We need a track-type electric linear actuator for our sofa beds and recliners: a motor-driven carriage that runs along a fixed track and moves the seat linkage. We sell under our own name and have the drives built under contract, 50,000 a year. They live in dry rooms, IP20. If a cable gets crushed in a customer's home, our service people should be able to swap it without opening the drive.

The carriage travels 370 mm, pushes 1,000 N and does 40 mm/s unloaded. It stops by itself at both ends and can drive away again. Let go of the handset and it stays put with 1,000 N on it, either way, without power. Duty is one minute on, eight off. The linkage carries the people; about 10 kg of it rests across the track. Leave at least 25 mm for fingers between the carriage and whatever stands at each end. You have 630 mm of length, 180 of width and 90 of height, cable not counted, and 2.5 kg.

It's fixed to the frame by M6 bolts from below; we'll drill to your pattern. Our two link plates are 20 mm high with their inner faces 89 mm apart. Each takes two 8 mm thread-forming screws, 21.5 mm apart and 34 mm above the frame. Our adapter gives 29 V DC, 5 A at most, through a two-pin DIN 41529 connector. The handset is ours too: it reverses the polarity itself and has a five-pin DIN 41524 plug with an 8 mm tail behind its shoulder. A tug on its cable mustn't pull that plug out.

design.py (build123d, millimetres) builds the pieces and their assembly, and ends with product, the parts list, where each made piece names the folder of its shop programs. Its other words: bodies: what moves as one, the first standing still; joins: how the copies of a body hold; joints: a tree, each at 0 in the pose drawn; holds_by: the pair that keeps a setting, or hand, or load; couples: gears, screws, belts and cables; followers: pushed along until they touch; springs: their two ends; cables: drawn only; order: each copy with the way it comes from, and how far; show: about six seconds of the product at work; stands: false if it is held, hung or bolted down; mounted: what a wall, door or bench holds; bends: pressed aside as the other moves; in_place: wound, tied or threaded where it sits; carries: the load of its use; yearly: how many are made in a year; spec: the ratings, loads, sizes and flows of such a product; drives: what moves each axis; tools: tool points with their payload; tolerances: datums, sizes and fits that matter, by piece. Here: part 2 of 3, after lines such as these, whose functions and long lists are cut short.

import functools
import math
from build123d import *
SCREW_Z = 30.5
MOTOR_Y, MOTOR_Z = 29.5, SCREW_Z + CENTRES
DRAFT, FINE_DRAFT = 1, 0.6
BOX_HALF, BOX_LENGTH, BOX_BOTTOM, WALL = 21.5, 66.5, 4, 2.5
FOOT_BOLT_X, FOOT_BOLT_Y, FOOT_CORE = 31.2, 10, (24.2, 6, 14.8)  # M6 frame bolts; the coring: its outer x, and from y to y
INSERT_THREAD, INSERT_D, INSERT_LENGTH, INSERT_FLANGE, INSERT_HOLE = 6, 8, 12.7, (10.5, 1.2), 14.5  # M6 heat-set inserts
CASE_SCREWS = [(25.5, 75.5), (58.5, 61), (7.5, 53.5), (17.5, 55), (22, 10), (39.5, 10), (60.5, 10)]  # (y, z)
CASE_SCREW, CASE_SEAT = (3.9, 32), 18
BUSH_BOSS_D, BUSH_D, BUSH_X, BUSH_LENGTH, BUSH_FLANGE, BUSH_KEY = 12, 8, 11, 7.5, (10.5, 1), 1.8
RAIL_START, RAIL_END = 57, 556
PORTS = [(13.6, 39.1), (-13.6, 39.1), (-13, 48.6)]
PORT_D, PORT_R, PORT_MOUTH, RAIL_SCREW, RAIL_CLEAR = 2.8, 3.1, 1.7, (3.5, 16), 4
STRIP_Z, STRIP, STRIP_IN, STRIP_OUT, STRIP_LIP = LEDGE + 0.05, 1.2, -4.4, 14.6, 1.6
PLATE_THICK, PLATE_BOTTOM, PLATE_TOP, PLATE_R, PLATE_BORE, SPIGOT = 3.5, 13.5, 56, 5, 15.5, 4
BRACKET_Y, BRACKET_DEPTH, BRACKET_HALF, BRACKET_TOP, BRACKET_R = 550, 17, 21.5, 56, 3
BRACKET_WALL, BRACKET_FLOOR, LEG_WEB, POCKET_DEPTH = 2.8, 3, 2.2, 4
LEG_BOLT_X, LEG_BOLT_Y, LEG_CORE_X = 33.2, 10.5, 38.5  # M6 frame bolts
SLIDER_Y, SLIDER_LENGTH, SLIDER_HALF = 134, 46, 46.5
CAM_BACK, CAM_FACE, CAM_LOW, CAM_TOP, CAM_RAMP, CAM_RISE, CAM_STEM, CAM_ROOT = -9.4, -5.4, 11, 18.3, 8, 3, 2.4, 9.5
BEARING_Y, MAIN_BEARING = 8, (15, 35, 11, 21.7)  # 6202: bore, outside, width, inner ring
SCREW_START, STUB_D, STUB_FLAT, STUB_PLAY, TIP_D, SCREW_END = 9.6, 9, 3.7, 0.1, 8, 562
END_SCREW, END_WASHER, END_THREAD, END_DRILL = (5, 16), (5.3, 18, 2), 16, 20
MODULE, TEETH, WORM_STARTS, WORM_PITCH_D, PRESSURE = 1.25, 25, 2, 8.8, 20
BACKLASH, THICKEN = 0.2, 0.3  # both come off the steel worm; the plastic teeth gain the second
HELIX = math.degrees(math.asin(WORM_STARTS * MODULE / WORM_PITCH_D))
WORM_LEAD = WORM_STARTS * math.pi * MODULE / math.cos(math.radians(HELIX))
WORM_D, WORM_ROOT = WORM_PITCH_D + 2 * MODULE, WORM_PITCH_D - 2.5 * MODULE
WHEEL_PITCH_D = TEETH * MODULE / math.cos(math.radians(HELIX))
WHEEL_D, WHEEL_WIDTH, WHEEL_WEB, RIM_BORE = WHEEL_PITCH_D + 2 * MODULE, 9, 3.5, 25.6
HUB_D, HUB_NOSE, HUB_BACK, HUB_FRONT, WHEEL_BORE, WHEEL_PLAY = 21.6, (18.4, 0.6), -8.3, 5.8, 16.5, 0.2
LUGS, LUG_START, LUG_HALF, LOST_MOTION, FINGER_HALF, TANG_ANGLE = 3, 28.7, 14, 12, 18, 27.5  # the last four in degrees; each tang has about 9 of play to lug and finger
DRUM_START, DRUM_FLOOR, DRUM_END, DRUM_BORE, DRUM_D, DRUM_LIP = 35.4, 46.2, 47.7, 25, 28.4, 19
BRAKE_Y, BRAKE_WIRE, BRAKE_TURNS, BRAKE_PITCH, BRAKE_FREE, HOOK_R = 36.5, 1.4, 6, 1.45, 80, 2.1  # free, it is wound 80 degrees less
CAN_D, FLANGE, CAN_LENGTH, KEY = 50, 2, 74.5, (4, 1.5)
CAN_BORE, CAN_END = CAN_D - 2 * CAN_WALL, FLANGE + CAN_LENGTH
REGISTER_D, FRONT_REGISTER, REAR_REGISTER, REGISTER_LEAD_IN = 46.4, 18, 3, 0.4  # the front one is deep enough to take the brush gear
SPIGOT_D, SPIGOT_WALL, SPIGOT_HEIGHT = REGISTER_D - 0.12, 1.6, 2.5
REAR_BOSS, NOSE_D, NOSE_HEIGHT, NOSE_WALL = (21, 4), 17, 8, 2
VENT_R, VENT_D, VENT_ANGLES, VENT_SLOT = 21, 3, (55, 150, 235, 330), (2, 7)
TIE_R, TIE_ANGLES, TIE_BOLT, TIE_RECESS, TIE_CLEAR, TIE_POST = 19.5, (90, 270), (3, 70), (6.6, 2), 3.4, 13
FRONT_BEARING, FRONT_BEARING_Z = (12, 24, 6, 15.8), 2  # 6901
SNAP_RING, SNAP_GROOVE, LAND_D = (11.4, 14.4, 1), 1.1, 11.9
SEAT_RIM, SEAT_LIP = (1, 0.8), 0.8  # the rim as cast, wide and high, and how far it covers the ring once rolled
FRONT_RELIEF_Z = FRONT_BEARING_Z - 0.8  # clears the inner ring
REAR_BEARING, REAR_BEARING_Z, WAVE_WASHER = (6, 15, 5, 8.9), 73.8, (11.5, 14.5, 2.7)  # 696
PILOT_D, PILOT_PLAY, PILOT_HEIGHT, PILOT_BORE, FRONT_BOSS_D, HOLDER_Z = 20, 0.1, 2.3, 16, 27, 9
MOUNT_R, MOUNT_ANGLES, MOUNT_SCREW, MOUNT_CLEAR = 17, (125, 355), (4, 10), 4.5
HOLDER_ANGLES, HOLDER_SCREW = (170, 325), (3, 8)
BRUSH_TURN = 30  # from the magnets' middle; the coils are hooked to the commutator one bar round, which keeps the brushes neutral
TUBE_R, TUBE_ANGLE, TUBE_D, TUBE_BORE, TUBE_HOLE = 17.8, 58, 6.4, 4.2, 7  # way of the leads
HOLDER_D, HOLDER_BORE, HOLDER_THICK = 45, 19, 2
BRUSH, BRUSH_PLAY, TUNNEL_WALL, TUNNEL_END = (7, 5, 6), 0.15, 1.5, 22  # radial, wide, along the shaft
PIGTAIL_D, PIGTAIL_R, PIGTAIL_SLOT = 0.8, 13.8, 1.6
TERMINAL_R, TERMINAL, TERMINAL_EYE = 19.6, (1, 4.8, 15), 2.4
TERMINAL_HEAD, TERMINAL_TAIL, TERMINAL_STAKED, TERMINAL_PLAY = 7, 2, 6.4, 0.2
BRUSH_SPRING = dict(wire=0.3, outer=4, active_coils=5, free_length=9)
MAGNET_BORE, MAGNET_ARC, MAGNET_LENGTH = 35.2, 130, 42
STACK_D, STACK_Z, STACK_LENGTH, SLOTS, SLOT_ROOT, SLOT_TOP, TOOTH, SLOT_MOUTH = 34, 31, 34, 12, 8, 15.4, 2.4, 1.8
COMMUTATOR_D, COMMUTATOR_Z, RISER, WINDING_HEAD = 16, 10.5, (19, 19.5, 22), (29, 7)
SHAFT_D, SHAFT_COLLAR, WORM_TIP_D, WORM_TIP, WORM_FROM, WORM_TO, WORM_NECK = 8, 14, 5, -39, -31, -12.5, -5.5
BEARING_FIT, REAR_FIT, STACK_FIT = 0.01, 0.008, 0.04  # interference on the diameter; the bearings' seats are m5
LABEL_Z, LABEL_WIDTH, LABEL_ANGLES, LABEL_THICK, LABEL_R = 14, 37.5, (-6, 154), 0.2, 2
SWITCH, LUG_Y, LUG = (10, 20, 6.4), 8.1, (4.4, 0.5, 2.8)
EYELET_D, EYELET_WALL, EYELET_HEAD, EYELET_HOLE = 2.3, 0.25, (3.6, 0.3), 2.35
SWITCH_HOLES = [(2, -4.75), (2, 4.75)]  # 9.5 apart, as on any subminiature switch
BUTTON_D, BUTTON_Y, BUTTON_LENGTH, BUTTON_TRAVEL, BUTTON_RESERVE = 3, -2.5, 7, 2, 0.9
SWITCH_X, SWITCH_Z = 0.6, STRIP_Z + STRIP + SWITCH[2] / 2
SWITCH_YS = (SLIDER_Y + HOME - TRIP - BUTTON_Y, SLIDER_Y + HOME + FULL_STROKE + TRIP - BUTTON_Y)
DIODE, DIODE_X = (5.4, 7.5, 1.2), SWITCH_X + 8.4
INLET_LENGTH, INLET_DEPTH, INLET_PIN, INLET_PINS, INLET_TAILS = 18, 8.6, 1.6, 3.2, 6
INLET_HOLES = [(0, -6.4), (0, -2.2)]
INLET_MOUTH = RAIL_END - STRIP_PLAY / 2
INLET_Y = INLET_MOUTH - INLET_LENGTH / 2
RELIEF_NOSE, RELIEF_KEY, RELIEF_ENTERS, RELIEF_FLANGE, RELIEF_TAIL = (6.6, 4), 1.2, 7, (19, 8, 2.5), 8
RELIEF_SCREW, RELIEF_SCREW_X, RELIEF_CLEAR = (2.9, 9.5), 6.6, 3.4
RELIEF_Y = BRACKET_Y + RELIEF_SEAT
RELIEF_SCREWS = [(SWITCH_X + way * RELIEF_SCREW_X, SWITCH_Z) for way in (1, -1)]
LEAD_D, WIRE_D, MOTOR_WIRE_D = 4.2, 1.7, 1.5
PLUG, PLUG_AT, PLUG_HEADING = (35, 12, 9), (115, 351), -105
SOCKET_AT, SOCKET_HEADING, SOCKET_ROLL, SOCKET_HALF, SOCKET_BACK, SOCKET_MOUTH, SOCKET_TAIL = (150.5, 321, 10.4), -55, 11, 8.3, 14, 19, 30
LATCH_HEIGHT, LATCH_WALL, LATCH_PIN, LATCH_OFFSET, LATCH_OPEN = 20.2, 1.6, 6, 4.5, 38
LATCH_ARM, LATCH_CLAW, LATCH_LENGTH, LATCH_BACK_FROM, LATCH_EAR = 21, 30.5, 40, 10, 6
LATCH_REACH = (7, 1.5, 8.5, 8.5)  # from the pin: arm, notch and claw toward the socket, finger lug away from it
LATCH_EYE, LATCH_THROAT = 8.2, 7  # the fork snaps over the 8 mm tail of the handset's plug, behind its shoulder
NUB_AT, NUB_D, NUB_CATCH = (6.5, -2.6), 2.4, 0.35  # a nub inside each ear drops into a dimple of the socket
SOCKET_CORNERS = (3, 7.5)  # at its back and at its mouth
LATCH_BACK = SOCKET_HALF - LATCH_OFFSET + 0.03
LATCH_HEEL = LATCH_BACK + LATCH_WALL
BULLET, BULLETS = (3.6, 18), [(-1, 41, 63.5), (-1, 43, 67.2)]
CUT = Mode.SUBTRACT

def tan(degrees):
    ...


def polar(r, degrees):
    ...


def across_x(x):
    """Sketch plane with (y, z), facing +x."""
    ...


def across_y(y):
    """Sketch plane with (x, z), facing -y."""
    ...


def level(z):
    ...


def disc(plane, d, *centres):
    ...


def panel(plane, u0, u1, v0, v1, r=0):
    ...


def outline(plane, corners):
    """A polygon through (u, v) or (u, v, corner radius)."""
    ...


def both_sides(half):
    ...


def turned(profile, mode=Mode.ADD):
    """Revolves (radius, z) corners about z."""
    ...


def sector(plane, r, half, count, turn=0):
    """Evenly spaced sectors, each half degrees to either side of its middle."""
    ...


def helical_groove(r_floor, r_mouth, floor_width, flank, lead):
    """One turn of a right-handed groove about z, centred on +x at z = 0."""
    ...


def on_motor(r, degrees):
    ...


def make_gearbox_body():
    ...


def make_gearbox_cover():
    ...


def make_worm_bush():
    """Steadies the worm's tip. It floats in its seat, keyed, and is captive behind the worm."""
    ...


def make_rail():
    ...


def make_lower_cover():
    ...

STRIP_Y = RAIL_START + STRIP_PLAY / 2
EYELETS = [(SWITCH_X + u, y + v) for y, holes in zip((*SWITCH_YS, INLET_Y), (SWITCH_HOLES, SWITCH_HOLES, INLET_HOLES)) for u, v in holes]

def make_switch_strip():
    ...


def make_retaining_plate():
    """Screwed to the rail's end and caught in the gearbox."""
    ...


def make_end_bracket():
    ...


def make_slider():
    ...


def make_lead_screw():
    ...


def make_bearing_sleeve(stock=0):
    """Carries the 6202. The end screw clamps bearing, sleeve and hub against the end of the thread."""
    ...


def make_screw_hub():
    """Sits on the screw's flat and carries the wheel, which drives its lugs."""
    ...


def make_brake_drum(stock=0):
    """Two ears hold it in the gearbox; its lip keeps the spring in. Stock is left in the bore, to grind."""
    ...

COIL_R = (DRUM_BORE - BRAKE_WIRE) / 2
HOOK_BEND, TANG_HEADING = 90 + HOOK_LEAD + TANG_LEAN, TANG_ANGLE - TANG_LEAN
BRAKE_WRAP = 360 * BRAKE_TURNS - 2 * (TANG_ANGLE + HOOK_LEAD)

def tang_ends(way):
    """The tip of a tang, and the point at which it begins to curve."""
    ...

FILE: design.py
def make_brake_spring():
    """Right-hand coils between two tangs that point inward, one on each side of +x."""
    r, length = BRAKE_WIRE / 2, BRAKE_PITCH * BRAKE_WRAP / 360
    with BuildPart() as spring:
        turned([(COIL_R - r, -r - 0.02), (COIL_R + r, -r - 0.02), (COIL_R + r, length + r + 0.02), (COIL_R - r, length + r + 0.02)])
        for way, z in ((1, 0), (-1, length)):
            (tip, root), out = tang_ends(way), polar(1, way * TANG_HEADING)
            with BuildLine(level(z)) as tang:
                Line(tip, root)
                JernArc(root, out, HOOK_R, way * (HOOK_BEND - 25))
            sweep(disc(Plane((tip.X, tip.Y, z), z_dir=(*out, 0)), BRAKE_WIRE), path=tang.wire())
    return spring.part


def wheel_section():
    """The involute teeth across the axis, one centred on +x."""
    r, pressure = WHEEL_PITCH_D / 2, math.atan(tan(PRESSURE) / math.cos(math.radians(HELIX)))
    base, root, tip = r * math.cos(pressure), r - 1.25 * MODULE, WHEEL_D / 2

    def flank(radius, middle, way):
        angle = math.acos(min(base / radius, 1))
        half = math.pi / 2 / TEETH + THICKEN / MODULE / TEETH + math.tan(pressure) - pressure - math.tan(angle) + angle
        return polar(radius, middle + way * math.degrees(half))

    with BuildSketch() as s:
        with BuildLine():
            for k in range(TEETH):
                a, b = 360 * k / TEETH, 360 * (k + 1) / TEETH
                Line(flank(root, a, -1), flank(base, a, -1))
                ThreePointArc(flank(base, a, -1), flank(r, a, -1), flank(tip, a, -1))
                ThreePointArc(flank(tip, a, -1), polar(tip, a), flank(tip, a, 1))
                ThreePointArc(flank(tip, a, 1), flank(r, a, 1), flank(base, a, 1))
                Line(flank(base, a, 1), flank(root, a, 1))
                ThreePointArc(flank(root, a, 1), polar(root, (a + b) / 2), flank(root, b, -1))
        make_face()
    return s.sketch.face()


def wheel_blank(bore=WHEEL_BORE):
    """The wheel before its teeth are cut."""
    face, web, hub, (nose_d, nose) = WHEEL_WIDTH / 2, WHEEL_WEB / 2, HUB_D / 2, HUB_NOSE
    with BuildPart() as blank:
        turned([(bore / 2, HUB_BACK), (nose_d / 2, HUB_BACK), (nose_d / 2, HUB_BACK + nose), (hub - 0.15, HUB_BACK + nose), (hub, -web), (RIM_BORE / 2 - 0.1, -web), (RIM_BORE / 2, -face),
                (WHEEL_D / 2 - 0.03, -face), (WHEEL_D / 2 + 0.02, 0), (WHEEL_D / 2 - 0.03, face), (RIM_BORE / 2, face), (RIM_BORE / 2 - 0.1, web), (hub, web), (hub - 0.1, HUB_FRONT), (bore / 2, HUB_FRONT)])
        # Fingers that release the brake, and between them pockets for the hub's lugs
        reach = DRUM_FLOOR - MOTOR_Y - 2 * WHEEL_PLAY - HUB_FRONT
        extrude(sector(level(HUB_FRONT), hub - 0.2, FINGER_HALF + 0.3, LUGS, 180 / LUGS), reach, taper=FINE_DRAFT)
        extrude(sector(level(LUG_START - MOTOR_Y - WHEEL_PLAY), hub + 0.3, LUG_HALF + LOST_MOTION, LUGS), HUB_FRONT + reach, taper=-FINE_DRAFT, mode=CUT)
        extrude(disc(level(HUB_FRONT), bore), reach, mode=CUT)
    return blank.part


def make_worm_wheel():
    twist = math.degrees(WHEEL_WIDTH * tan(HELIX) / (WHEEL_PITCH_D / 2))
    start = Pos(0, 0, -WHEEL_WIDTH / 2) * Rot(0, 0, -twist / 2) * wheel_section()
    with BuildPart() as teeth:
        add(Solid.extrude_linear_with_rotation(start, (0, 0, 0), (0, 0, WHEEL_WIDTH), twist))
        Cylinder(RIM_BORE / 2 + 1, WHEEL_WIDTH, mode=CUT)
    with BuildPart() as wheel:
        add(wheel_blank())
        Cylinder(RIM_BORE / 2 + 1, 2 * DRUM_FLOOR, mode=Mode.INTERSECT)
        add(teeth.part)
    return wheel.part


WORM_FLANK = math.degrees(math.atan(tan(PRESSURE) / math.cos(math.radians(HELIX))))
WORM_TIP_WIDTH = WORM_LEAD / WORM_STARTS / 2 + (BACKLASH + THICKEN) / math.cos(math.radians(HELIX)) - (WORM_PITCH_D - WORM_ROOT) * tan(WORM_FLANK)
SHAFT_END = REAR_BEARING_Z + REAR_BEARING[2]


def shaft_profile():
    """(radius, z) from the worm's tip to the rear journal."""
    tip, worm, neck, land, groove, collar = WORM_TIP_D / 2, WORM_D / 2, WORM_ROOT / 2 - 0.05, LAND_D / 2, SNAP_RING[0] / 2, SHAFT_COLLAR / 2
    journal, seat, rear = (FRONT_BEARING[0] + BEARING_FIT) / 2, (SHAFT_D + STACK_FIT) / 2, (REAR_BEARING[0] + REAR_FIT) / 2
    shoulder = FRONT_BEARING_Z + FRONT_BEARING[2]
    return [(tip - 0.4, WORM_TIP), (tip, WORM_TIP + 0.4), (tip, WORM_FROM), (worm, WORM_FROM), (worm, WORM_TO), (neck, WORM_TO), (neck, WORM_NECK), (worm, WORM_NECK),
            (land, WORM_NECK + 1), (land, FRONT_BEARING_Z - SNAP_GROOVE), (groove, FRONT_BEARING_Z - SNAP_GROOVE), (groove, FRONT_BEARING_Z), (journal, FRONT_BEARING_Z),
            (journal, shoulder), (collar, shoulder), (collar, COMMUTATOR_Z), (seat, COMMUTATOR_Z),
            (seat, REAR_BEARING_Z - 0.3), (seat - 0.3, REAR_BEARING_Z), (rear, REAR_BEARING_Z), (rear, SHAFT_END - 0.4), (rear - 0.4, SHAFT_END)]


def make_worm_shaft():
    groove, pitch = helical_groove(WORM_ROOT / 2, WORM_D / 2 + 0.2, WORM_TIP_WIDTH, WORM_FLANK, WORM_LEAD), WORM_LEAD / WORM_STARTS
    with BuildPart() as worm:
        extrude(disc(level(WORM_FROM), WORM_D), WORM_TO - WORM_FROM)
        with Locations(*[(0, 0, k * pitch - BOX_HALF) for k in range(-5, 3)]):
            add(groove, mode=CUT)
    with BuildPart() as shaft:
        turned([(0, WORM_TIP), *shaft_profile(), (0, SHAFT_END)])
        extrude(disc(level(WORM_FROM), 2 * WORM_D), WORM_TO - WORM_FROM, mode=CUT)
        add(worm.part)
    return shaft.part


# ---------------------------------------------------------------- motor

REGISTER_STEP = (REGISTER_D - CAN_BORE) / 2


def can_register(depth):
    """(radius, depth) of an end plate's seat, with a lead-in at its mouth and a slope that leads the magnets into the bore."""
    r = REGISTER_D / 2
    return [(r + REGISTER_LEAD_IN, 0), (r, REGISTER_LEAD_IN), (r, depth), (CAN_BORE / 2, depth + REGISTER_STEP)]


def make_motor_can():
    with BuildPart() as can:
        turned([(CAN_BORE / 2, 0), (CAN_D / 2, 0), (CAN_D / 2, CAN_LENGTH), (CAN_BORE / 2, CAN_LENGTH)])
        for z, way, depth in ((0, 1, FRONT_REGISTER), (CAN_LENGTH, -1, REAR_REGISTER)):
            turned([(0, z), *[(r, z + way * deep) for r, deep in can_register(depth)], (0, z + way * (depth + REGISTER_STEP))], CUT)
        for z in (0, CAN_LENGTH - KEY[1]):
            extrude(panel(level(z), -CAN_D, 0, -KEY[0] / 2, KEY[0] / 2), KEY[1], mode=CUT)
    return can.part


def spigot_and_key(z, way):
    """Centres an end plate in the can, and clocks it by the can's notch."""
    r, top = SPIGOT_D / 2, z + way * SPIGOT_HEIGHT
    turned([(r - SPIGOT_WALL - 0.1, z), (r, z), (r - 0.04, top - way * 0.5), (r - 0.4, top), (r - SPIGOT_WALL, top)])
    extrude(panel(level(z), -CAN_D / 2 + 0.3, -r + 1, -KEY[0] / 2 + 0.1, KEY[0] / 2 - 0.1), way * (KEY[1] - 0.2), taper=2 * DRAFT)


FRONT_TAPS = [*[(polar(MOUNT_R, a), MOUNT_SCREW[0], HOLDER_Z) for a in MOUNT_ANGLES],  # centre, thread, height of the post
              *[(polar(MOUNT_R, a), HOLDER_SCREW[0], HOLDER_Z) for a in HOLDER_ANGLES],
              *[(polar(TIE_R, a), TIE_BOLT[0], TIE_POST) for a in TIE_ANGLES]]


def front_plate_casting(stock=0, rolled=False):
    """Stock is left in the bearing seat, whose rim is rolled over the bearing once that is in."""
    seat, hub, (rim, rim_height) = FRONT_BEARING[1] / 2 - stock, FRONT_BOSS_D / 2, SEAT_RIM
    top, ring_top = HOLDER_Z + rim_height, FRONT_BEARING_Z + FRONT_BEARING[2]
    with BuildPart() as plate:
        turned([(PILOT_BORE / 2 + 0.1, -PILOT_HEIGHT), (PILOT_D / 2 - 0.35, -PILOT_HEIGHT), (PILOT_D / 2 - 0.04, 0.4 - PILOT_HEIGHT), (PILOT_D / 2, 0), (CAN_D / 2 - 0.04, 0), (CAN_D / 2, FLANGE),
                (hub + 0.2, FLANGE, 0.6), (hub, HOLDER_Z), (PILOT_BORE / 2 - 0.2, HOLDER_Z)])
        spigot_and_key(FLANGE, 1)
        for centre, d, height in FRONT_TAPS:
            extrude(disc(level(height), 1.9 * d, centre), FLANGE - height, taper=-1.2)
        for angles, half in ((HOLDER_ANGLES + TIE_ANGLES, 1), (MOUNT_ANGLES, 2.8)):
            for a in angles:
                extrude(Rot(0, 0, a) * panel(level(HOLDER_Z), hub - 1, MOUNT_R + 1, -half, half), FLANGE - HOLDER_Z, taper=-1.2)
        if rolled:
            mouth = [(seat, ring_top), (seat - SEAT_LIP, ring_top), (seat - SEAT_LIP, top)]
        else:
            extrude(disc(level(HOLDER_Z), FRONT_BEARING[1] + 2 * rim), rim_height, taper=3)
            mouth = [(seat + stock / 2, top)] if stock else [(seat, top - 0.3), (seat + 0.3, top)]
        floor = FRONT_BEARING_Z + stock
        turned([(0, FRONT_RELIEF_Z), (seat + stock - 2.1, FRONT_RELIEF_Z), (seat + stock - 2, floor), (seat, floor), *mouth, (0, top)], CUT)
        extrude(disc(level(0), TUBE_D + 0.2, polar(TUBE_R, TUBE_ANGLE)), FLANGE, taper=-3, mode=CUT)
    return plate.part


def make_front_plate(rolled=True):
    with BuildPart() as plate:
        add(front_plate_casting(rolled=rolled))
        for centre, d, height in FRONT_TAPS:
            extrude(disc(level(0), d, centre), height, mode=CUT)
    return plate.part


REAR_SEAT = (REAR_BEARING_Z - CAN_END, REAR_BEARING_Z + REAR_BEARING[2] + WAVE_WASHER[2] - CAN_END)


def make_rear_plate(stock=0):
    """Its z = 0 lies on the can's end. Stock is left in the bearing seat."""
    (boss_d, boss), seat, (mouth, floor) = REAR_BOSS, REAR_BEARING[1] / 2 - stock, REAR_SEAT
    step, nose, hollow = FLANGE + boss, NOSE_D / 2, WAVE_WASHER[0] / 2
    with BuildPart() as plate:
        with BuildSketch(Plane.XZ):
            with BuildLine():
                lead_in = [(seat + stock / 2, mouth)] if stock else [(seat, mouth + 0.3), (seat + 0.3, mouth)]
                Polyline((hollow, floor - stock), (seat, floor - stock), *lead_in, (boss_d / 2 - 0.6, mouth), (boss_d / 2 - 0.5, 0), (CAN_D / 2, 0),
                         (CAN_D / 2 - 0.03, FLANGE - 0.5), (CAN_D / 2 - 0.5, FLANGE), (boss_d / 2 + 0.1, FLANGE), (boss_d / 2, step - 0.6), (boss_d / 2 - 0.6, step), (nose, step))
                tip, crown = step + NOSE_HEIGHT, step + NOSE_HEIGHT - NOSE_WALL
                ThreePointArc((nose, step), (nose - 1.35, step + 3.5), (nose / 2, tip - 1.3))
                ThreePointArc((nose / 2, tip - 1.3), (nose / 3, tip - 0.45), (1, tip))
                Polyline((1, tip), (0, tip), (0, crown), (1, crown))
                ThreePointArc((1, crown), (hollow * 0.7, crown - 1.8), (hollow - 0.25, crown - 5))
                Line((hollow - 0.25, crown - 5), (hollow, floor - stock))
            make_face()
        revolve(axis=Axis.Z)
        spigot_and_key(0, -1)
        ties = [polar(TIE_R, a) for a in TIE_ANGLES]
        with BuildPart(mode=Mode.PRIVATE) as pads:
            extrude(disc(level(0), TIE_RECESS[0] + 3.4, *ties), -2, taper=3)
            Cylinder(SPIGOT_D / 2 - 0.6, 2 * SPIGOT_HEIGHT, mode=Mode.INTERSECT)
        add(pads.part)
        extrude(disc(level(FLANGE - TIE_RECESS[1]), TIE_RECESS[0], *ties), TIE_RECESS[1], taper=-3, mode=CUT)
        extrude(disc(level(0), TIE_CLEAR, *ties), -SPIGOT_HEIGHT, taper=-3, mode=CUT)
        # Vents; the spigot is broken beside each
        for a in VENT_ANGLES:
            extrude(Rot(0, 0, a) * panel(level(0), VENT_R - VENT_D, CAN_D / 2, -VENT_D, VENT_D), -SPIGOT_HEIGHT, taper=-3, mode=CUT)
        extrude(panel(level(0), VENT_R - VENT_D, CAN_D / 2, -VENT_SLOT[1] / 2 - 1, VENT_SLOT[1] / 2 + 1), -SPIGOT_HEIGHT, taper=-3, mode=CUT)
        extrude(disc(level(0), VENT_D, *[polar(VENT_R, a) for a in VENT_ANGLES]), FLANGE, taper=-3, mode=CUT)
        extrude(panel(level(0), VENT_R - 0.2, VENT_R - 0.2 + VENT_SLOT[0], -VENT_SLOT[1] / 2, VENT_SLOT[1] / 2, 0.8), FLANGE, taper=-3, mode=CUT)
    return plate.part


BRUSH_Z = HOLDER_THICK + BRUSH_PLAY + BRUSH[2] / 2  # above the holder's underside
TUNNEL_ROOF = HOLDER_THICK + BRUSH[2] + 2 * BRUSH_PLAY + TUNNEL_WALL
SPRING_LENGTH = TERMINAL_R - COMMUTATOR_D / 2 - BRUSH[0]


def brush_tunnels():
    wide, high = BRUSH[1] / 2 + BRUSH_PLAY, BRUSH[2] / 2 + BRUSH_PLAY
    with BuildPart() as tunnels:
        extrude(panel(across_x(HOLDER_BORE / 2 - 1), -wide + 0.05, wide - 0.05, BRUSH_Z - high + 0.05, BRUSH_Z + high - 0.05), HOLDER_D / 2 - HOLDER_BORE / 2 + 2, taper=-FINE_DRAFT)
        mirror(about=Plane.YZ)
    return tunnels.part


def make_brush_holder():
    """Two tunnels for the brushes along x, slotted for the pigtails, and a sleeve that takes the leads through the front plate."""
    wide, slot = BRUSH[1] / 2 + BRUSH_PLAY + TUNNEL_WALL, (TERMINAL[1] + TERMINAL_PLAY) / 2
    tube = polar(TUBE_R, TUBE_ANGLE - BRUSH_TURN)
    with BuildPart() as holder:
        turned([(HOLDER_BORE / 2, 0), (HOLDER_D / 2, 0), (HOLDER_D / 2, HOLDER_THICK), (HOLDER_BORE / 2, HOLDER_THICK)])
        for way in (1, -1):
            extrude(panel(level(HOLDER_THICK), way * (HOLDER_BORE / 2 + 0.1), way * TUNNEL_END, -wide - 0.1, wide + 0.1), TUNNEL_ROOF - HOLDER_THICK, taper=DRAFT)
            extrude(panel(level(0), way * (TERMINAL_R - TERMINAL_PLAY), way * (TERMINAL_R + TERMINAL[0]), -slot, slot), TUNNEL_ROOF, mode=CUT)
        add(brush_tunnels(), mode=CUT)
        extrude(panel(level(BRUSH_Z), -PIGTAIL_R - PIGTAIL_SLOT, PIGTAIL_R + PIGTAIL_SLOT, -PIGTAIL_SLOT / 2 + 0.05, PIGTAIL_SLOT / 2 - 0.05, 0.6), TUNNEL_ROOF - BRUSH_Z, taper=-DRAFT, mode=CUT)
        extrude(disc(level(0), TUBE_D + 0.1, tube), -HOLDER_Z, taper=FINE_DRAFT)
        extrude(disc(level(-HOLDER_Z), TUBE_BORE - 0.2, tube), HOLDER_Z + HOLDER_THICK, taper=-FINE_DRAFT, mode=CUT)
        extrude(disc(level(0), TIE_CLEAR, *[polar(MOUNT_R, a - BRUSH_TURN) for a in HOLDER_ANGLES]), HOLDER_THICK, mode=CUT)
        for a in TIE_ANGLES:
            extrude(Rot(0, 0, a - BRUSH_TURN) * panel(level(0), TIE_R - TIE_CLEAR, HOLDER_D, -TIE_CLEAR, TIE_CLEAR, TIE_CLEAR - 0.1), HOLDER_THICK, mode=CUT)
    return holder.part


def terminal_corners(staked):
    """A head that rests on the tunnel's roof, and a tail that is spread under the holder."""
    _, wide, long = TERMINAL
    head, spread = TERMINAL_HEAD / 2, TERMINAL_STAKED / 2
    tail = [(spread, -TERMINAL_TAIL * wide / TERMINAL_STAKED, 0.5), (spread, 0), (wide / 2, 0)] if staked else [(wide / 2, -TERMINAL_TAIL, 0.5)]
    return both_sides([*tail, (wide / 2, TUNNEL_ROOF), (head, TUNNEL_ROOF), (head, long, 1)])


def make_brush_terminal(staked=True):
    """Backs the spring; pigtail and lead are soldered into its eye, in the open above the tunnel."""
    thick, _, long = TERMINAL
    with BuildPart() as terminal:
        extrude(outline(Plane.XY, terminal_corners(staked)), thick)
        extrude(disc(Plane.XY, TERMINAL_EYE, (0, long - TERMINAL_HEAD / 2)), thick, mode=CUT)
    return terminal.part


def make_brush_spring():
    r = BRUSH_SPRING["outer"] / 2
    with BuildPart() as spring:
        turned([(r - BRUSH_SPRING["wire"], 0), (r, 0), (r, SPRING_LENGTH), (r - BRUSH_SPRING["wire"], SPRING_LENGTH)])
    return spring.part


def make_rating_label():
    r, (start, end) = CAN_D / 2, LABEL_ANGLES
    with BuildPart() as label:
        revolve(panel(Plane.XZ, r, r + LABEL_THICK, 0, LABEL_WIDTH), Axis.Z, end - start)
        fillet([e for e in label.edges() if e.length < 2 * LABEL_THICK], LABEL_R)
    return label.part


def latch_side():
    """One cheek of the latch: an ear on the pin, an arm, and a claw that closes behind the handset's plug."""
    arm, notch, claw, lug = LATCH_REACH
    with BuildSketch() as s:
        add(outline(Plane.XY, [(-LATCH_EAR, 0), (-LATCH_EAR, -arm, 6), (LATCH_ARM, -arm, 1), (LATCH_ARM + 2, -notch, 1), (LATCH_CLAW - 0.5, -notch, 1), (LATCH_CLAW + 0.5, -claw, 2),
                               (LATCH_LENGTH, -claw), (LATCH_LENGTH, LATCH_HEEL), (LATCH_CLAW - 1, LATCH_HEEL), (LATCH_CLAW - 1.5, lug, 1), (LATCH_ARM, lug, 1),
                               (LATCH_ARM - 0.5, LATCH_HEEL), (0, LATCH_HEEL)]))
        Circle(LATCH_EAR + 0.2)
    return s.sketch


def latch_channel(way):
    """The room between the cheeks, opening toward the socket (way -1) or away from it: from the nubs between the ears, then from the back wall."""
    gap, flare = LATCH_HEIGHT / 2 - LATCH_WALL, LATCH_LENGTH * tan(FINE_DRAFT)
    with BuildPart() as room:
        for start, end, waist in ((-2 * LATCH_EAR, LATCH_BACK_FROM, NUB_AT[1]), (LATCH_BACK_FROM, LATCH_LENGTH, LATCH_BACK)):
            far = waist + way * LATCH_LENGTH
            extrude(outline(across_x(start), [(waist, -gap), (waist, gap), (far, gap + flare), (far, -gap - flare)]), end - start)
    return room.part


def latch_eye():
    """The fork's keyhole, on the socket's axis when the latch is shut, with a flared lead-in."""
    throat, mouth, waist = LATCH_THROAT / 2, -LATCH_REACH[2] - 0.5, -LATCH_OFFSET - 2.6
    end = across_x(LATCH_LENGTH)
    with BuildPart() as eye:
        extrude(disc(end, LATCH_EYE, (-LATCH_OFFSET, 0)), -LATCH_WALL)
        extrude(outline(end, [(-LATCH_OFFSET, throat), (waist, throat), (mouth, throat + 1.6), (mouth, -throat - 1.6), (waist, -throat), (-LATCH_OFFSET, -throat)]), -LATCH_WALL)
    return eye.part


def make_socket_latch():
    half = LATCH_HEIGHT / 2
    with BuildPart() as latch:
        extrude(latch_side(), half, both=True)
        # Two cheeks on a back wall; the ears stand free, so that they spring over the pins
        with BuildPart(mode=Mode.PRIVATE) as room:
            for way in (1, -1):
                add(latch_channel(way))
            extrude(panel(Plane.XY, LATCH_BACK_FROM, 2 * LATCH_LENGTH, LATCH_BACK, LATCH_HEEL), half, both=True, mode=CUT)
        add(room.part, mode=CUT)
        # The fork across its end
        claw, lean = LATCH_REACH[2], LATCH_HEIGHT * tan(FINE_DRAFT)
        fork = [(LATCH_LENGTH, -claw), (LATCH_LENGTH, LATCH_HEEL), (LATCH_LENGTH - LATCH_WALL, LATCH_HEEL), (LATCH_LENGTH - LATCH_WALL + lean, -claw)]
        extrude(outline(Plane.XY, fork), half, both=True)
        add(latch_eye(), mode=CUT)
        for way in (1, -1):
            extrude(disc(level(way * (half - LATCH_WALL + 0.2)), NUB_D + 0.3, NUB_AT), way * (SOCKET_HALF - NUB_CATCH - half + LATCH_WALL - 0.2), taper=45)
        extrude(disc(Plane.XY, LATCH_PIN + 0.3), half, both=True, mode=CUT)
    return latch.part


# ---------------------------------------------------------------- bought parts

def ring(bore, d, height):
    with BuildPart() as part:
        turned([(bore / 2, 0), (d / 2, 0), (d / 2, height), (bore / 2, height)])
    return part.part


def inner_ring(bearing):
    return ring(bearing[0], bearing[3], bearing[2])


def outer_ring(bearing):
    (_, d, width, inner), r = bearing, bearing[1] / 2
    with BuildPart() as part:
        turned([(inner / 2 + 0.3, 0), (r - 0.3, 0), (r, 0.3), (r, width - 0.3), (r - 0.3, width), (inner / 2 + 0.3, width)])
    return part.part


def pan_screw(d, length, head_d, head, point=0.0):
    """Pan head with a cross recess; a thread-forming screw has a point."""
    tip = [(0.4, -length), (d / 2, point - length)] if point else [(0.39 * d, -length), (d / 2, 0.12 * d - length)]
    with BuildPart() as screw:
        turned([(0, -length), *tip, (d / 2, 0), (head_d / 2, 0), (head_d / 2, 0.6 * head, 0.3 * head), (0.32 * head_d, head), (0, head)])
        for turn in (0, 90):
            extrude(Rot(0, 0, turn) * outline(Plane.XZ, [(-0.5 * d, head), (-0.12 * d, 0.35 * head), (0.12 * d, 0.35 * head), (0.5 * d, head)]), 0.11 * d, both=True, mode=CUT)
    return screw.part


def make_end_screw():
    d, length = END_SCREW
    with BuildPart() as screw:
        turned([(0, -length), (1.9, -length), (d / 2, 0.6 - length), (d / 2, 0), (4.75, 0), (4.75, 0.4), (4.3, 1.1), (1.9, 2.75), (0, 2.75)])
        with BuildSketch(level(2.75)):
            RegularPolygon(1.5, 6, major_radius=False)
        extrude(amount=-1.7, mode=CUT)
    return screw.part


def make_frame_insert():
    """Its flange lies flush in the sole, so that the frame bolt clamps metal on metal."""
    (flange_d, flange), r, bore = INSERT_FLANGE, INSERT_D / 2, INSERT_THREAD / 2
    with BuildPart() as insert:
        turned([(bore, 0), (flange_d / 2, 0), (flange_d / 2, flange), (r, flange), (r - (INSERT_LENGTH - flange) * tan(FINE_DRAFT), INSERT_LENGTH), (bore, INSERT_LENGTH)])
    return insert.part


def make_snap_ring():
    with BuildPart() as snap_ring:
        add(ring(*SNAP_RING))
        extrude(panel(Plane.XY, 0, SNAP_RING[1], -0.75, 0.75), SNAP_RING[2], mode=CUT)
    return snap_ring.part


def make_magnet():
    with BuildPart() as magnet:
        revolve(Rot(0, 0, -MAGNET_ARC / 2) * panel(Plane.XZ, MAGNET_BORE / 2, CAN_BORE / 2 - 0.04, 0, MAGNET_LENGTH), Axis.Z, MAGNET_ARC)
    return magnet.part


def slot_section(play):
    def edge(r):
        return r * tan(180 / SLOTS) - TOOTH / 2 - play
    return outline(Plane.XY, [(SLOT_ROOT + play, -edge(SLOT_ROOT)), (SLOT_TOP - play, -edge(SLOT_TOP)), (SLOT_TOP - play, edge(SLOT_TOP)), (SLOT_ROOT + play, edge(SLOT_ROOT))])


def make_armature_stack():
    with BuildPart() as stack:
        with BuildSketch():
            Circle(STACK_D / 2)
            Circle(SHAFT_D / 2, mode=CUT)
            with PolarLocations(0, SLOTS):
                add(slot_section(0), mode=CUT)
            with PolarLocations(SLOT_TOP + 1, SLOTS):
                Rectangle(3, SLOT_MOUTH, mode=CUT)
        extrude(amount=STACK_LENGTH)
    return stack.part


def make_armature_winding():
    (head_d, head), neck = WINDING_HEAD, RISER[2] - STACK_Z
    with BuildPart() as winding:
        with BuildSketch():
            with PolarLocations(0, SLOTS):
                add(slot_section(0.25))
        extrude(amount=STACK_LENGTH)
        r = SHAFT_D / 2 + 1
        turned([(r, 0), (head_d / 2 + 1, 0), (head_d / 2, -head, 4), (RISER[0] / 2 - 1, neck), (r, neck)])
        turned([(r, STACK_LENGTH), (head_d / 2 + 1, STACK_LENGTH), (head_d / 2, STACK_LENGTH + head, 4), (r, STACK_LENGTH + head)])
    return winding.part


def make_commutator():
    r, (riser_d, riser, end) = COMMUTATOR_D / 2, RISER
    with BuildPart() as commutator:
        turned([(SHAFT_D / 2, COMMUTATOR_Z), (r - 0.5, COMMUTATOR_Z), (r, COMMUTATOR_Z + 0.5), (r, riser), (riser_d / 2, riser), (riser_d / 2, end), (SHAFT_D / 2, end)])
        with BuildSketch(level(COMMUTATOR_Z)):
            with PolarLocations(r + 1, SLOTS, 180 / SLOTS):
                Rectangle(3.6, 0.5)
        extrude(amount=end - COMMUTATOR_Z, mode=CUT)
    return commutator.part


def make_brush():
    r = COMMUTATOR_D / 2
    with BuildPart() as brush:
        extrude(panel(Plane.XY, r - 1, r + BRUSH[0], -BRUSH[1] / 2, BRUSH[1] / 2), BRUSH[2] / 2, both=True)
        Cylinder(r, BRUSH[2], mode=CUT)
    return brush.part


def brick(long, wide, high, r):
    with BuildPart() as part:
        extrude(panel(Plane.XY, -long / 2, long / 2, -wide / 2, wide / 2, r), high)
    return part.part

def make_eyelet():
    """Through a switch or the socket, and rolled over under the strip."""
    (head_d, head), r, grip = EYELET_HEAD, EYELET_D / 2, STRIP + SWITCH[2]
    with BuildPart() as eyelet:
        turned([(r - EYELET_WALL, -head), (head_d / 2, -head), (head_d / 2, 0), (r, 0), (r, grip), (head_d / 2, grip), (head_d / 2, grip + head), (r - EYELET_WALL, grip + head)])
    return eyelet.part


def make_limit_switch():
    wide, long, high = SWITCH
    with BuildPart() as switch:
        Box(wide, long, high)
        with Locations(*[(wide / 2 + LUG[0] / 2, way * LUG_Y) for way in (1, -1)]):
            Box(*LUG)
        extrude(disc(Plane.XY, EYELET_HOLE, *SWITCH_HOLES), high, both=True, mode=CUT)
        extrude(disc(across_x(-wide / 2), BUTTON_D + 0.1, (BUTTON_Y, 0)), BUTTON_LENGTH + CAM_FACE - SWITCH_X + wide / 2 + BUTTON_RESERVE + 0.1, mode=CUT)
    return switch.part


def make_switch_button():
    r = BUTTON_D / 2
    with BuildPart() as button:
        turned([(0, 0), (r, 0, r - 0.2), (r, BUTTON_LENGTH), (0, BUTTON_LENGTH)])
    return button.part


def make_diode():
    (d, length, wire), reach = DIODE, LUG_Y - LUG[1] / 2
    with BuildPart() as diode:
        Cylinder(d / 2, length)
        Cylinder(wire / 2, 2 * reach)
    return diode.part


def make_lead_connector():
    with BuildPart() as connector:
        Cylinder(BULLET[0] / 2, BULLET[1])
        chamfer(connector.edges().filter_by(GeomType.CIRCLE), 0.8)
    return connector.part


def keyed_nose(plane, play=0):
    """The section of the lead's plug; one corner is cut, so that it goes in one way only."""
    u, v = RELIEF_NOSE[0] / 2 + play, RELIEF_NOSE[1] / 2 + play
    return outline(plane, [(-u, -v), (u, -v), (u, v - RELIEF_KEY), (u - RELIEF_KEY, v), (-u, v)])


def inlet_pins(plane):
    return disc(plane, INLET_PIN, (-INLET_PINS / 2, 0), (INLET_PINS / 2, 0))


def make_lead_socket():
    """Riveted to the end of the switch strip, with its flared mouth toward the bracket's window."""
    mouth = INLET_LENGTH / 2
    with BuildPart() as socket:
        Box(SWITCH[0], INLET_LENGTH, SWITCH[2])
        extrude(disc(Plane.XY, EYELET_HOLE, *INLET_HOLES), SWITCH[2], both=True, mode=CUT)
        extrude(keyed_nose(across_y(mouth), 0.1), INLET_DEPTH, mode=CUT)
        loft([keyed_nose(across_y(mouth), 0.8), keyed_nose(across_y(mouth - 1), 0.1)], ruled=True, mode=CUT)
        extrude(inlet_pins(across_y(mouth - INLET_DEPTH)), 1.5 - INLET_DEPTH)
    return socket.part


def make_strain_relief():
    """Moulded onto the lead: a plug that reaches through the bracket, a flange for two screws at y = 0, and a sleeve."""
    (wide, high, thick), nose = RELIEF_FLANGE, INLET_MOUTH - RELIEF_ENTERS - RELIEF_Y
    with BuildPart() as relief:
        extrude(panel(across_y(0), -wide / 2, wide / 2, -high / 2, high / 2, 2.5), -thick)
        extrude(disc(across_y(0), RELIEF_CLEAR, (-RELIEF_SCREW_X, 0), (RELIEF_SCREW_X, 0)), -thick, mode=CUT)
        extrude(keyed_nose(across_y(0)), -nose)
        extrude(inlet_pins(across_y(nose)), -INLET_DEPTH, mode=CUT)
        extrude(disc(across_y(thick), high - 1), -RELIEF_TAIL, taper=5)
        extrude(disc(across_y(thick), LEAD_D), -RELIEF_TAIL, mode=CUT)
    return relief.part


def make_power_plug():
    """Along x from the cable's entry to the nose."""
    long, wide, high = PLUG
    with BuildPart() as plug:
        loft([panel(across_x(0), -4.2, 4.2, -3.4, 3.4, 1.5), panel(across_x(14), -wide / 2 + 0.6, wide / 2 - 0.6, -high / 2, high / 2, 1.5),
              panel(across_x(long - 6), -wide / 2, wide / 2, -high / 2, high / 2, 1.5)], ruled=True)
        extrude(panel(across_x(long - 6), -wide / 2 + 0.6, wide / 2 - 0.6, -high / 2 + 0.8, high / 2 - 0.8, 2.5), 6)
        extrude(panel(across_x(long - 10), -wide / 2 - 2, wide / 2 + 2, -2, 2, 1), 3.5)
        for x in (3, 6, 9):
            extrude(panel(level(3 + x / 14), x - 0.5, x + 0.5, -3, 3), 2, mode=CUT)
    return plug.part


def make_plug_pins():
    """DIN 41529: one round pin and one blade."""
    with BuildPart() as pins:
        extrude(disc(across_x(PLUG[0]), 1.6, (2.4, 0)), 8)
        extrude(panel(across_x(PLUG[0]), -3.1, -1.7, -2.2, 2.2, 0.4), 8)
        extrude(panel(across_x(PLUG[0]), -3.1, 3.2, -0.5, 0.5), 0.2)
    return pins.part


def make_handset_socket():
    """Along x, with the latch's pins on z; DIN 41524, five contacts on a 7 mm circle."""
    r = SOCKET_HALF
    with BuildPart() as socket:
        loft([panel(across_x(x), -r, r, -r, r, corner) for x, corner in zip((-SOCKET_BACK, SOCKET_MOUTH), SOCKET_CORNERS)], ruled=True)
        fillet(socket.faces().sort_by(Axis.X)[-1].edges(), 0.8)
        extrude(panel(across_x(-SOCKET_BACK), -r + 1, r - 1, -r + 1.5, r - 1.5, 4), -2)
        loft([panel(across_x(-SOCKET_BACK - 2), -5.4, 5.4, -4, 4, 3.4), panel(across_x(-SOCKET_TAIL), -4.7, 4.7, -3, 3, 2.6)])
        for k in range(4):
            x, grow = -SOCKET_TAIL + 3 * k, 0.3 * k
            extrude(panel(across_x(x), -5.6 - grow, 5.6 + grow, -4.1 - grow, 4.1 + grow, 3.6), 1.8)
        with Locations((0, LATCH_OFFSET)):
            Cylinder(LATCH_PIN / 2, LATCH_HEIGHT)
        for way in (1, -1):
            extrude(disc(level(way * r), NUB_D - 0.2, (NUB_AT[0], NUB_AT[1] + LATCH_OFFSET)), -way * (NUB_CATCH + 0.1), taper=45, mode=CUT)
        mouth = across_x(SOCKET_MOUTH)
        extrude(disc(mouth, 14.4), -1, mode=CUT)
        with BuildSketch(mouth):
            Circle(6.9)
            Circle(5.8, mode=CUT)
            with PolarLocations(3.5, 5, 0, 180, endpoint=True):
                Circle(0.8)
        extrude(amount=-9, mode=CUT)
    return socket.part


def make_cable_tie():
    with BuildPart() as tie:
        with BuildSketch(Plane.YZ):
            SlotOverall(2 * LEAD_D + 2.2, LEAD_D + 2)
            with Locations((LEAD_D + 1.9, 0.6)):
                Rectangle(2.8, 3.4)
            SlotOverall(2 * LEAD_D, LEAD_D, mode=CUT)
        extrude(amount=1.25, both=True)
    return tie.part


# ---------------------------------------------------------------- places

def facing(origin, z_dir, x_dir=None):
    return Plane(origin, x_dir=x_dir, z_dir=z_dir).location


def motor(z=0, turn=0, r=0):
    """A place on the motor: z along its shaft, r out from it at an angle from +y."""
    return facing((BOX_HALF + z, MOTOR_Y, MOTOR_Z), (1, 0, 0), (0, 1, 0)) * Rot(0, 0, turn) * Pos(r, 0, 0)


def spindle(y=0):
    """A place on the lead screw's axis, with its x upright."""
    return facing((0, y, SCREW_Z), (0, 1, 0), (0, 0, 1))


def in_motor(r, turn, z):
    return (BOX_HALF + z, *on_motor(r, turn))


BRUSH_ANGLES = (BRUSH_TURN, BRUSH_TURN + 180)
INSERTS = [(way * x, y, 0) for x, y in ((FOOT_BOLT_X, FOOT_BOLT_Y), (LEG_BOLT_X, BRACKET_Y + LEG_BOLT_Y)) for way in (1, -1)]
HOLDER_TOP = HOLDER_Z + HOLDER_THICK
CUTOUT, CUTOUT_ANGLE, CAPACITOR, CAPACITOR_R = (3.6, 13, 7), 135, (3.5, 7.2, 7.5), 14
SOCKET = Pos(*SOCKET_AT) * Rot(0, 0, SOCKET_HEADING) * Rot(SOCKET_ROLL, 0, 0)
LATCH = SOCKET * Pos(0, LATCH_OFFSET, 0) * Rot(0, 0, LATCH_OPEN)
POWER_PLUG = Pos(*PLUG_AT, PLUG[2] / 2) * Rot(0, 0, PLUG_HEADING)
TIE = Pos(124, 368, 6) * Rot(0, 0, -66)

if __name__ == "__main__":
    case_screw, rail_screw = pan_screw(*CASE_SCREW, 7.4, 3.24, 3.1), pan_screw(*RAIL_SCREW, 6.6, 2.9, 2.8)
    mount_screw, holder_screw, tie_bolt = pan_screw(*MOUNT_SCREW, 8, 3.1), pan_screw(*HOLDER_SCREW, 5.6, 2.4), pan_screw(*TIE_BOLT, 5.5, 2)
    magnet, brush, brush_spring, brush_terminal = make_magnet(), make_brush(), make_brush_spring(), make_brush_terminal()
    insert, eyelet, relief_screw = make_frame_insert(), make_eyelet(), pan_screw(*RELIEF_SCREW, 5.5, 2.41, 2.3)
    switch, button, diode, connector = make_limit_switch(), make_switch_button(), make_diode(), make_lead_connector()
    assembly = Compound(children=[
        Location() * make_gearbox_body(),  # Gearbox body-1
        Location() * make_gearbox_cover(),  # Gearbox cover-1
        *[facing((-CASE_SEAT, y, z), (-1, 0, 0)) * case_screw for y, z in CASE_SCREWS],  # Gearbox screw
        motor(-BOX_HALF - BUSH_X) * make_worm_bush(),  # Worm bush-1
        Pos(0, RAIL_START, 0) * make_rail(),  # Rail-1
        Pos(0, STRIP_Y, 0) * make_lower_cover(),  # Lower cover-1
        Pos(0, STRIP_Y, 0) * make_switch_strip(),  # Switch strip-1
        Pos(0, RAIL_START, 0) * make_retaining_plate(),  # Retaining plate-1
        Pos(0, BRACKET_Y, 0) * make_end_bracket(),  # End bracket-1
        *[facing((x, RAIL_START - PLATE_THICK, z), (0, -1, 0)) * rail_screw for x, z in PORTS],  # Rail screw
        *[facing((x, RAIL_END + BRACKET_FLOOR, z), (0, 1, 0)) * rail_screw for x, z in PORTS],  # Rail screw
        Pos(0, SLIDER_Y, SCREW_Z) * make_slider(),  # Slider-1
        *[Pos(*centre) * insert for centre in INSERTS],  # Frame insert
        spindle() * make_lead_screw(),  # Lead screw-1
        spindle(MOTOR_Y) * make_worm_wheel(),  # Worm wheel-1
        spindle() * make_screw_hub(),  # Screw hub-1
        spindle() * make_bearing_sleeve(),  # Bearing sleeve-1
        spindle(BRAKE_Y) * make_brake_spring(),  # Brake spring-1
        spindle() * make_brake_drum(),  # Brake drum-1
        spindle(BEARING_Y) * inner_ring(MAIN_BEARING),  # Screw bearing inner ring-1
        spindle(BEARING_Y) * outer_ring(MAIN_BEARING),  # Screw bearing outer ring-1
        spindle(BEARING_Y - END_WASHER[2]) * ring(*END_WASHER),  # End washer-1
        facing((0, BEARING_Y - END_WASHER[2], SCREW_Z), (0, -1, 0)) * make_end_screw(),  # End screw with thread lock-1
        motor(0, 270) * make_worm_shaft(),  # Worm shaft-1
        motor(STACK_Z) * make_armature_stack(),  # Armature stack-1
        motor(STACK_Z) * make_armature_winding(),  # Armature winding-1
        motor() * make_commutator(),  # Commutator-1
        motor(FRONT_BEARING_Z) * inner_ring(FRONT_BEARING),  # Front bearing inner ring-1
        motor(FRONT_BEARING_Z) * outer_ring(FRONT_BEARING),  # Front bearing outer ring-1
        motor(REAR_BEARING_Z) * inner_ring(REAR_BEARING),  # Rear bearing inner ring-1
        motor(REAR_BEARING_Z) * outer_ring(REAR_BEARING),  # Rear bearing outer ring-1
        motor(SHAFT_END) * ring(*WAVE_WASHER),  # Wave washer-1
        motor(FRONT_BEARING_Z - SNAP_RING[2]) * make_snap_ring(),  # Snap ring-1
        motor() * make_front_plate(),  # Motor front plate-1
        motor(FLANGE) * make_motor_can(),  # Motor can-1
        motor(CAN_END) * make_rear_plate(),  # Motor rear plate-1
        *[motor(STACK_Z + (STACK_LENGTH - MAGNET_LENGTH) / 2, a) * magnet for a in (0, 180)],  # Stator magnet
        *[motor(CAN_END + FLANGE - TIE_RECESS[1], a, TIE_R) * tie_bolt for a in TIE_ANGLES],  # Through bolt with thread lock
        *[motor(-WALL, a, MOUNT_R) * Rot(180, 0, 0) * mount_screw for a in MOUNT_ANGLES],  # Motor screw with thread lock
        motor(HOLDER_Z, BRUSH_TURN) * make_brush_holder(),  # Brush holder-1
        *[motor(HOLDER_TOP, a, MOUNT_R) * holder_screw for a in HOLDER_ANGLES],  # Holder screw with thread lock
        *[motor(HOLDER_Z + BRUSH_Z, a) * brush for a in BRUSH_ANGLES],  # Carbon brush
        *[motor(HOLDER_Z + BRUSH_Z, a, TERMINAL_R - SPRING_LENGTH) * Rot(0, 90, 0) * brush_spring for a in BRUSH_ANGLES],  # Brush spring
        *[motor(HOLDER_Z, a, TERMINAL_R) * Plane.YZ.location * brush_terminal for a in BRUSH_ANGLES],  # Brush terminal
        motor(HOLDER_TOP, CUTOUT_ANGLE, MOUNT_R) * brick(*CUTOUT, 1.2),  # Thermal cut-out-1
        motor(HOLDER_TOP, 270, CAPACITOR_R) * brick(*CAPACITOR, 0.6),  # Suppression capacitor-1
        motor(LABEL_Z, LABEL_ANGLES[0]) * make_rating_label(),  # Rating label-1
        *[Pos(SWITCH_X, y, SWITCH_Z) * switch for y in SWITCH_YS],  # Limit switch
        *[facing((CAM_FACE - BUTTON_TRAVEL, y + BUTTON_Y, SWITCH_Z), (1, 0, 0)) * button for y in SWITCH_YS],  # Switch button
        *[facing((DIODE_X, y, SWITCH_Z), (0, way, 0)) * diode for y, way in zip(SWITCH_YS, (1, -1))],  # Diode
        *[facing(centre, (1, 0, 0)) * connector for centre in BULLETS],  # Lead connector
        Pos(SWITCH_X, INLET_Y, SWITCH_Z) * make_lead_socket(),  # Lead socket-1
        *[Pos(x, y, STRIP_Z) * eyelet for x, y in EYELETS],  # Eyelet
        Pos(SWITCH_X, RELIEF_Y, SWITCH_Z) * make_strain_relief(),  # Strain relief-1
        *[facing((x, RELIEF_Y + RELIEF_FLANGE[2], z), (0, 1, 0)) * relief_screw for x, z in RELIEF_SCREWS],  # Strain relief screw
        SOCKET * make_handset_socket(),  # Handset socket-1
        LATCH * make_socket_latch(),  # Socket latch-1
        POWER_PLUG * make_power_plug(),  # Power plug-1
        POWER_PLUG * make_plug_pins(),  # Plug pins-1
        TIE * make_cable_tie(),  # Cable tie-1
    ])


def cable(d, finish, *points, start=None, end=None):
    """A cable on the frame through these points, running smoothly from each to the next; a point may be followed by its heading."""
    spots = [Vector(p[:3]) for p in points]
    legs = [(b - a) / (b - a).length ** 2 for a, b in zip(spots, spots[1:])]
    ways = [Vector(start) if start else legs[0], *[a + b for a, b in zip(legs, legs[1:])], Vector(end) if end else legs[-1]]
    ways = [Vector(p[3:]) if p[3:] else way for p, way in zip(points, ways)]
    return {"d": d, "finish": finish, "through": [["frame", [round(v, 2) for v in p], [round(v, 3) for v in way.normalized()]] for p, way in zip(spots, ways)]}


def stowed(y, low, high):
    """The loop in which a wire turns back into its connector."""
    r = (high - low) / 2
    return [(BULLET_IN + r * u, y, low + r + r * v, v, 0, -u) for u, v in (polar(1, a) for a in range(270, 89, -45))]


def spot(place, *point):
    return tuple((place * Pos(*point)).position)


def heading(place, *way):
    return tuple((place * Pos(*way)).position - place.position)


def copies(name, *numbers):
    return [f"{name}-{n}" for n in numbers]


def made(folder, material, finish, **more):
    return {"folder": folder, "material": material, "finish": finish, **more}


def bought(name, material, finish, grams, **more):
    return {"bought": name, "material": material, "finish": finish, "grams": grams, **more}


def put(names, way, travel, **more):
    return {"put": [names] if isinstance(names, str) else names, "from": list(way), "travel": travel, **more}


PLUS_X, MINUS_X, PLUS_Y, MINUS_Y, UP, DOWN = (1, 0, 0), (-1, 0, 0), (0, 1, 0), (0, -1, 0), (0, 0, 1), (0, 0, -1)
DARK, WHITE, LEAD_GREY, MOTOR_PAINT = "#55565a plastic", "#f4f4f2 plastic", "#58595c plastic", "#2c2d30 paint"
ARMATURE = "wound armature with commutator, 12 slots, 34 x 34, for a 29 V DC motor of 3750 rpm, 0.32 N m, 5 A"
LIMIT_SWITCH = "subminiature limit switch with a long-travel plunger (2.9 mm), normally closed, 6 A 30 V DC"
MOULDED_LEAD = "moulded lead, 2 x 0.75 mm2, 6 A, with 2-pin DIN plug and 5-pin DIN socket"
HOME_Y, FAR_Y = SWITCH_YS
LUG_END, BYPASS, INLET_BACK, LEAD_START = LUG_Y + LUG[1] / 2, (12.6, 48.4), INLET_MOUTH - INLET_LENGTH, RELIEF_Y + RELIEF_FLANGE[2]
TERMINAL_Z = HOLDER_Z + TERMINAL[2] - TERMINAL_HEAD / 2
(BULLET_X, RED_Y, RED_Z), (_, BLUE_Y, BLUE_Z) = BULLETS
BULLET_IN, BULLET_OUT = BULLET_X - BULLET[1] / 2, BULLET_X + BULLET[1] / 2
RED_R, BLUE_R = TUBE_R - 0.85, TUBE_R + 0.85

product = {
    "name": "Track-type electric linear actuator for furniture, 29 V DC",
    "yearly": 50000,
    "pieces": {
        "Gearbox body": made("gearbox_body", "PA6-GF30", DARK),
        "Gearbox cover": made("gearbox_cover", "PA6-GF30", DARK),
        "Worm bush": made("worm_bush", "acetal (POM)", "black plastic"),
        "Rail": made("rail", "aluminium 6063-T6", "aluminium"),
        "Lower cover": made("lower_cover", "PVC", DARK),
        "Switch strip": made("switch_strip", "PVC", "black plastic"),
        "Retaining plate": made("retaining_plate", "PA6", WHITE),
        "End bracket": made("end_bracket", "PA6-GF30", DARK),
        "Slider": made("slider", "acetal (POM)", WHITE),
        "Screw hub": made("screw_hub", "sintered steel", "steel"),
        "Bearing sleeve": made("bearing_sleeve", "sintered steel", "steel"),
        "Brake drum": made("brake_drum", "sintered steel", "steel"),
        "Worm wheel": made("worm_wheel", "acetal (POM)", WHITE),
        "Worm shaft": made("worm_shaft", "steel C45", "steel"),
        "Motor front plate": made("motor_front_plate", "zinc", "zinc", set=True),
        "Motor can": made("motor_can", "mild steel S235", MOTOR_PAINT),
        "Motor rear plate": made("motor_rear_plate", "zinc", MOTOR_PAINT),
        "Brush holder": made("brush_holder", "PBT-GF30 V0", "#c9b48a plastic"),
        "Brush terminal": made("brush_terminal", "brass C260", "brass", set=True),
        "Brush spring": made("brush_spring", "stainless steel 304", "stainless steel"),
        "Brake spring": made("brake_spring", "spring steel", "steel"),
        "Rating label": made("rating_label", "PET", "white plastic"),
        "Socket latch": made("socket_latch", "PA6", LEAD_GREY, flexible=True),
        "Lead screw": bought("rolled trapezoidal lead screw Tr14 x 8 P4, right-hand, C45, 552 long, with a flatted and tapped 9 mm end and an 8 mm tip", "steel", "steel", 462,
                             threads=[{"male": False, "d": END_SCREW[0], "pitch": 0.8, "from": [0, 0, SCREW_START], "to": [0, 0, SCREW_START + END_THREAD]}]),
        "Frame insert": bought("flanged, knurled brass heat-set insert M6 x 12.7 for a tapered 8 mm hole", "brass", "brass", 2.8,
                               threads=[{"male": False, "d": INSERT_THREAD, "pitch": 1, "from": [0, 0, 0], "to": [0, 0, INSERT_LENGTH]}]),
        "Strain relief screw": {"bought": "TAPPING %gx%g" % RELIEF_SCREW},
        "Gearbox screw": {"bought": "TAPPING %gx%g" % CASE_SCREW},
        "Rail screw": {"bought": "TAPPING %gx%g" % RAIL_SCREW},
        "Through bolt with thread lock": bought("motor through bolt, cross-recessed cheese head as ISO 7048, M%g x %g" % TIE_BOLT, "steel", "blackened steel", 3.6,
                                                threads=[{"male": True, "d": TIE_BOLT[0], "pitch": 0.5, "from": [0, 0, 19 - TIE_BOLT[1]], "to": [0, 0, -TIE_BOLT[1]]}]),
        "Motor screw with thread lock": {"bought": "ISO7045 M%gx%g" % MOUNT_SCREW},
        "Holder screw with thread lock": {"bought": "ISO7045 M%gx%g" % HOLDER_SCREW},
        "End screw with thread lock": {"bought": "ISO7380 M%gx%g" % END_SCREW},
        "End washer": bought("hardened thick washer for M5, 300 HV, 5.3 x 18 x 2", "steel", "zinc steel", 3.6),
        "Snap ring": bought("plain snap ring for a 12 mm shaft, 11.4 x 14.4 x 1", "spring steel", "blackened steel", 0.5, flexible=True),
        "Screw bearing inner ring": {"bought": "BEARING 6202"},
        "Screw bearing outer ring": {"bought": "BEARING 6202"},
        "Front bearing inner ring": {"bought": "BEARING 6901"},
        "Front bearing outer ring": {"bought": "BEARING 6901"},
        "Rear bearing inner ring": {"bought": "BEARING 696"},
        "Rear bearing outer ring": {"bought": "BEARING 696"},
        "Wave washer": bought("multi-turn crest-to-crest wave spring for a 15 mm bore, 11.5 x 14.5, free height 5.2, 9.6 N/mm, solid at 1", "spring steel", "blackened steel", 0.4),
        "Armature stack": bought(ARMATURE, "electrical steel", "steel", 124),
        "Armature winding": bought(ARMATURE, "copper", "copper", 75),
        "Commutator": bought(ARMATURE, "copper", "copper", 9),
        "Stator magnet": bought(f"ferrite Y30 arc magnet for a DC motor, {CAN_BORE} x {MAGNET_BORE} x {MAGNET_LENGTH}, {MAGNET_ARC} degrees", "ferrite", "#3a3a3c paint", 40),
        "Carbon brush": bought("carbon brush 5 x 6 x 7 with a side pigtail, 5 A", "copper-graphite", "#303030 paint", 0.7),
        "Thermal cut-out": bought("bimetal thermal cut-out, self-resetting, 110 C, 8 A 30 V DC", "steel", "steel", 1.2),
        "Suppression capacitor": bought("film capacitor 100 nF 100 V for motor suppression", "PET", "yellow plastic", 0.3),
        "Limit switch": bought(LIMIT_SWITCH, "PBT", "black plastic", 1.8),
        "Switch button": bought(LIMIT_SWITCH, "acetal", "red plastic", 0.1),
        "Diode": bought("silicon diode BY550-600, 5 A 600 V, 5.4 x 7.5", "epoxy", "black plastic", 1.1),
        "Lead connector": bought("sleeved 2 mm bullet connector, mated pair, 15 A; male and female are opposed in the two cores", "brass", "black plastic", 0.8),
        "Lead socket": bought("keyed 2-pole socket with two mounting holes, 1.6 mm pins, 10 A", "PBT", "white plastic", 1.4),
        "Eyelet": bought("brass eyelet (tubular rivet) 2.3 x 0.25 x 9", "brass", "brass", 0.15, set=True),
        "Strain relief": bought("keyed 2-pole plug, 10 A, with a two-hole flange and strain relief, moulded in hard PVC onto the 4.2 mm lead", "PVC", LEAD_GREY, 1.5),
        "Handset socket": bought(MOULDED_LEAD, "PVC", LEAD_GREY, 16),
        "Power plug": bought(MOULDED_LEAD, "PVC", LEAD_GREY, 5.5),
        "Plug pins": bought(MOULDED_LEAD, "brass", "chrome", 0.6),
        "Cable tie": bought("cable tie 2.5 mm", "PA6", LEAD_GREY, 0.1),
    },
    "bodies": {
        "frame": ["Gearbox body-1"],
        "slider": ["Slider-1"],
        "screw": ["Lead screw-1", "Screw hub-1", "Bearing sleeve-1", "Worm wheel-1", "Brake spring-1", "Screw bearing inner ring-1", "End washer-1", "End screw with thread lock-1"],
        "rotor": ["Worm shaft-1", "Armature stack-1", "Armature winding-1", "Commutator-1", "Front bearing inner ring-1", "Rear bearing inner ring-1", "Snap ring-1"],
        "home button": ["Switch button-1"],
        "far button": ["Switch button-2"],
        "latch": ["Socket latch-1"],
    },
    "joins": [
        ["Screw bearing inner ring-1", "Bearing sleeve-1", "press"],
        ["Motor front plate-1", "Front bearing outer ring-1", "stake"],
        ["Snap ring-1", "Worm shaft-1", "snap"],
        *[[f"Frame insert-{n}", name, "press"] for n, name in enumerate(("Gearbox body-1", "Gearbox cover-1", "End bracket-1", "End bracket-1"), 1)],
        *[[name, "Worm shaft-1", "press"] for name in ("Armature stack-1", "Commutator-1", "Front bearing inner ring-1", "Rear bearing inner ring-1")],
        *[[name, "Motor can-1", "glue"] for name in ("Stator magnet-1", "Stator magnet-2", "Rating label-1")],
        *[[name, "Brush holder-1", "stake"] for name in copies("Brush terminal", 1, 2)],
        *[[name, "Brush holder-1", "glue"] for name in ("Thermal cut-out-1", "Suppression capacitor-1")],
        *[[f"Diode-{n}", f"Limit switch-{n}", "solder"] for n in (1, 2)],
        *[[name, "Switch strip-1", "stake"] for name in copies("Eyelet", *range(1, len(EYELETS) + 1))],
    ],
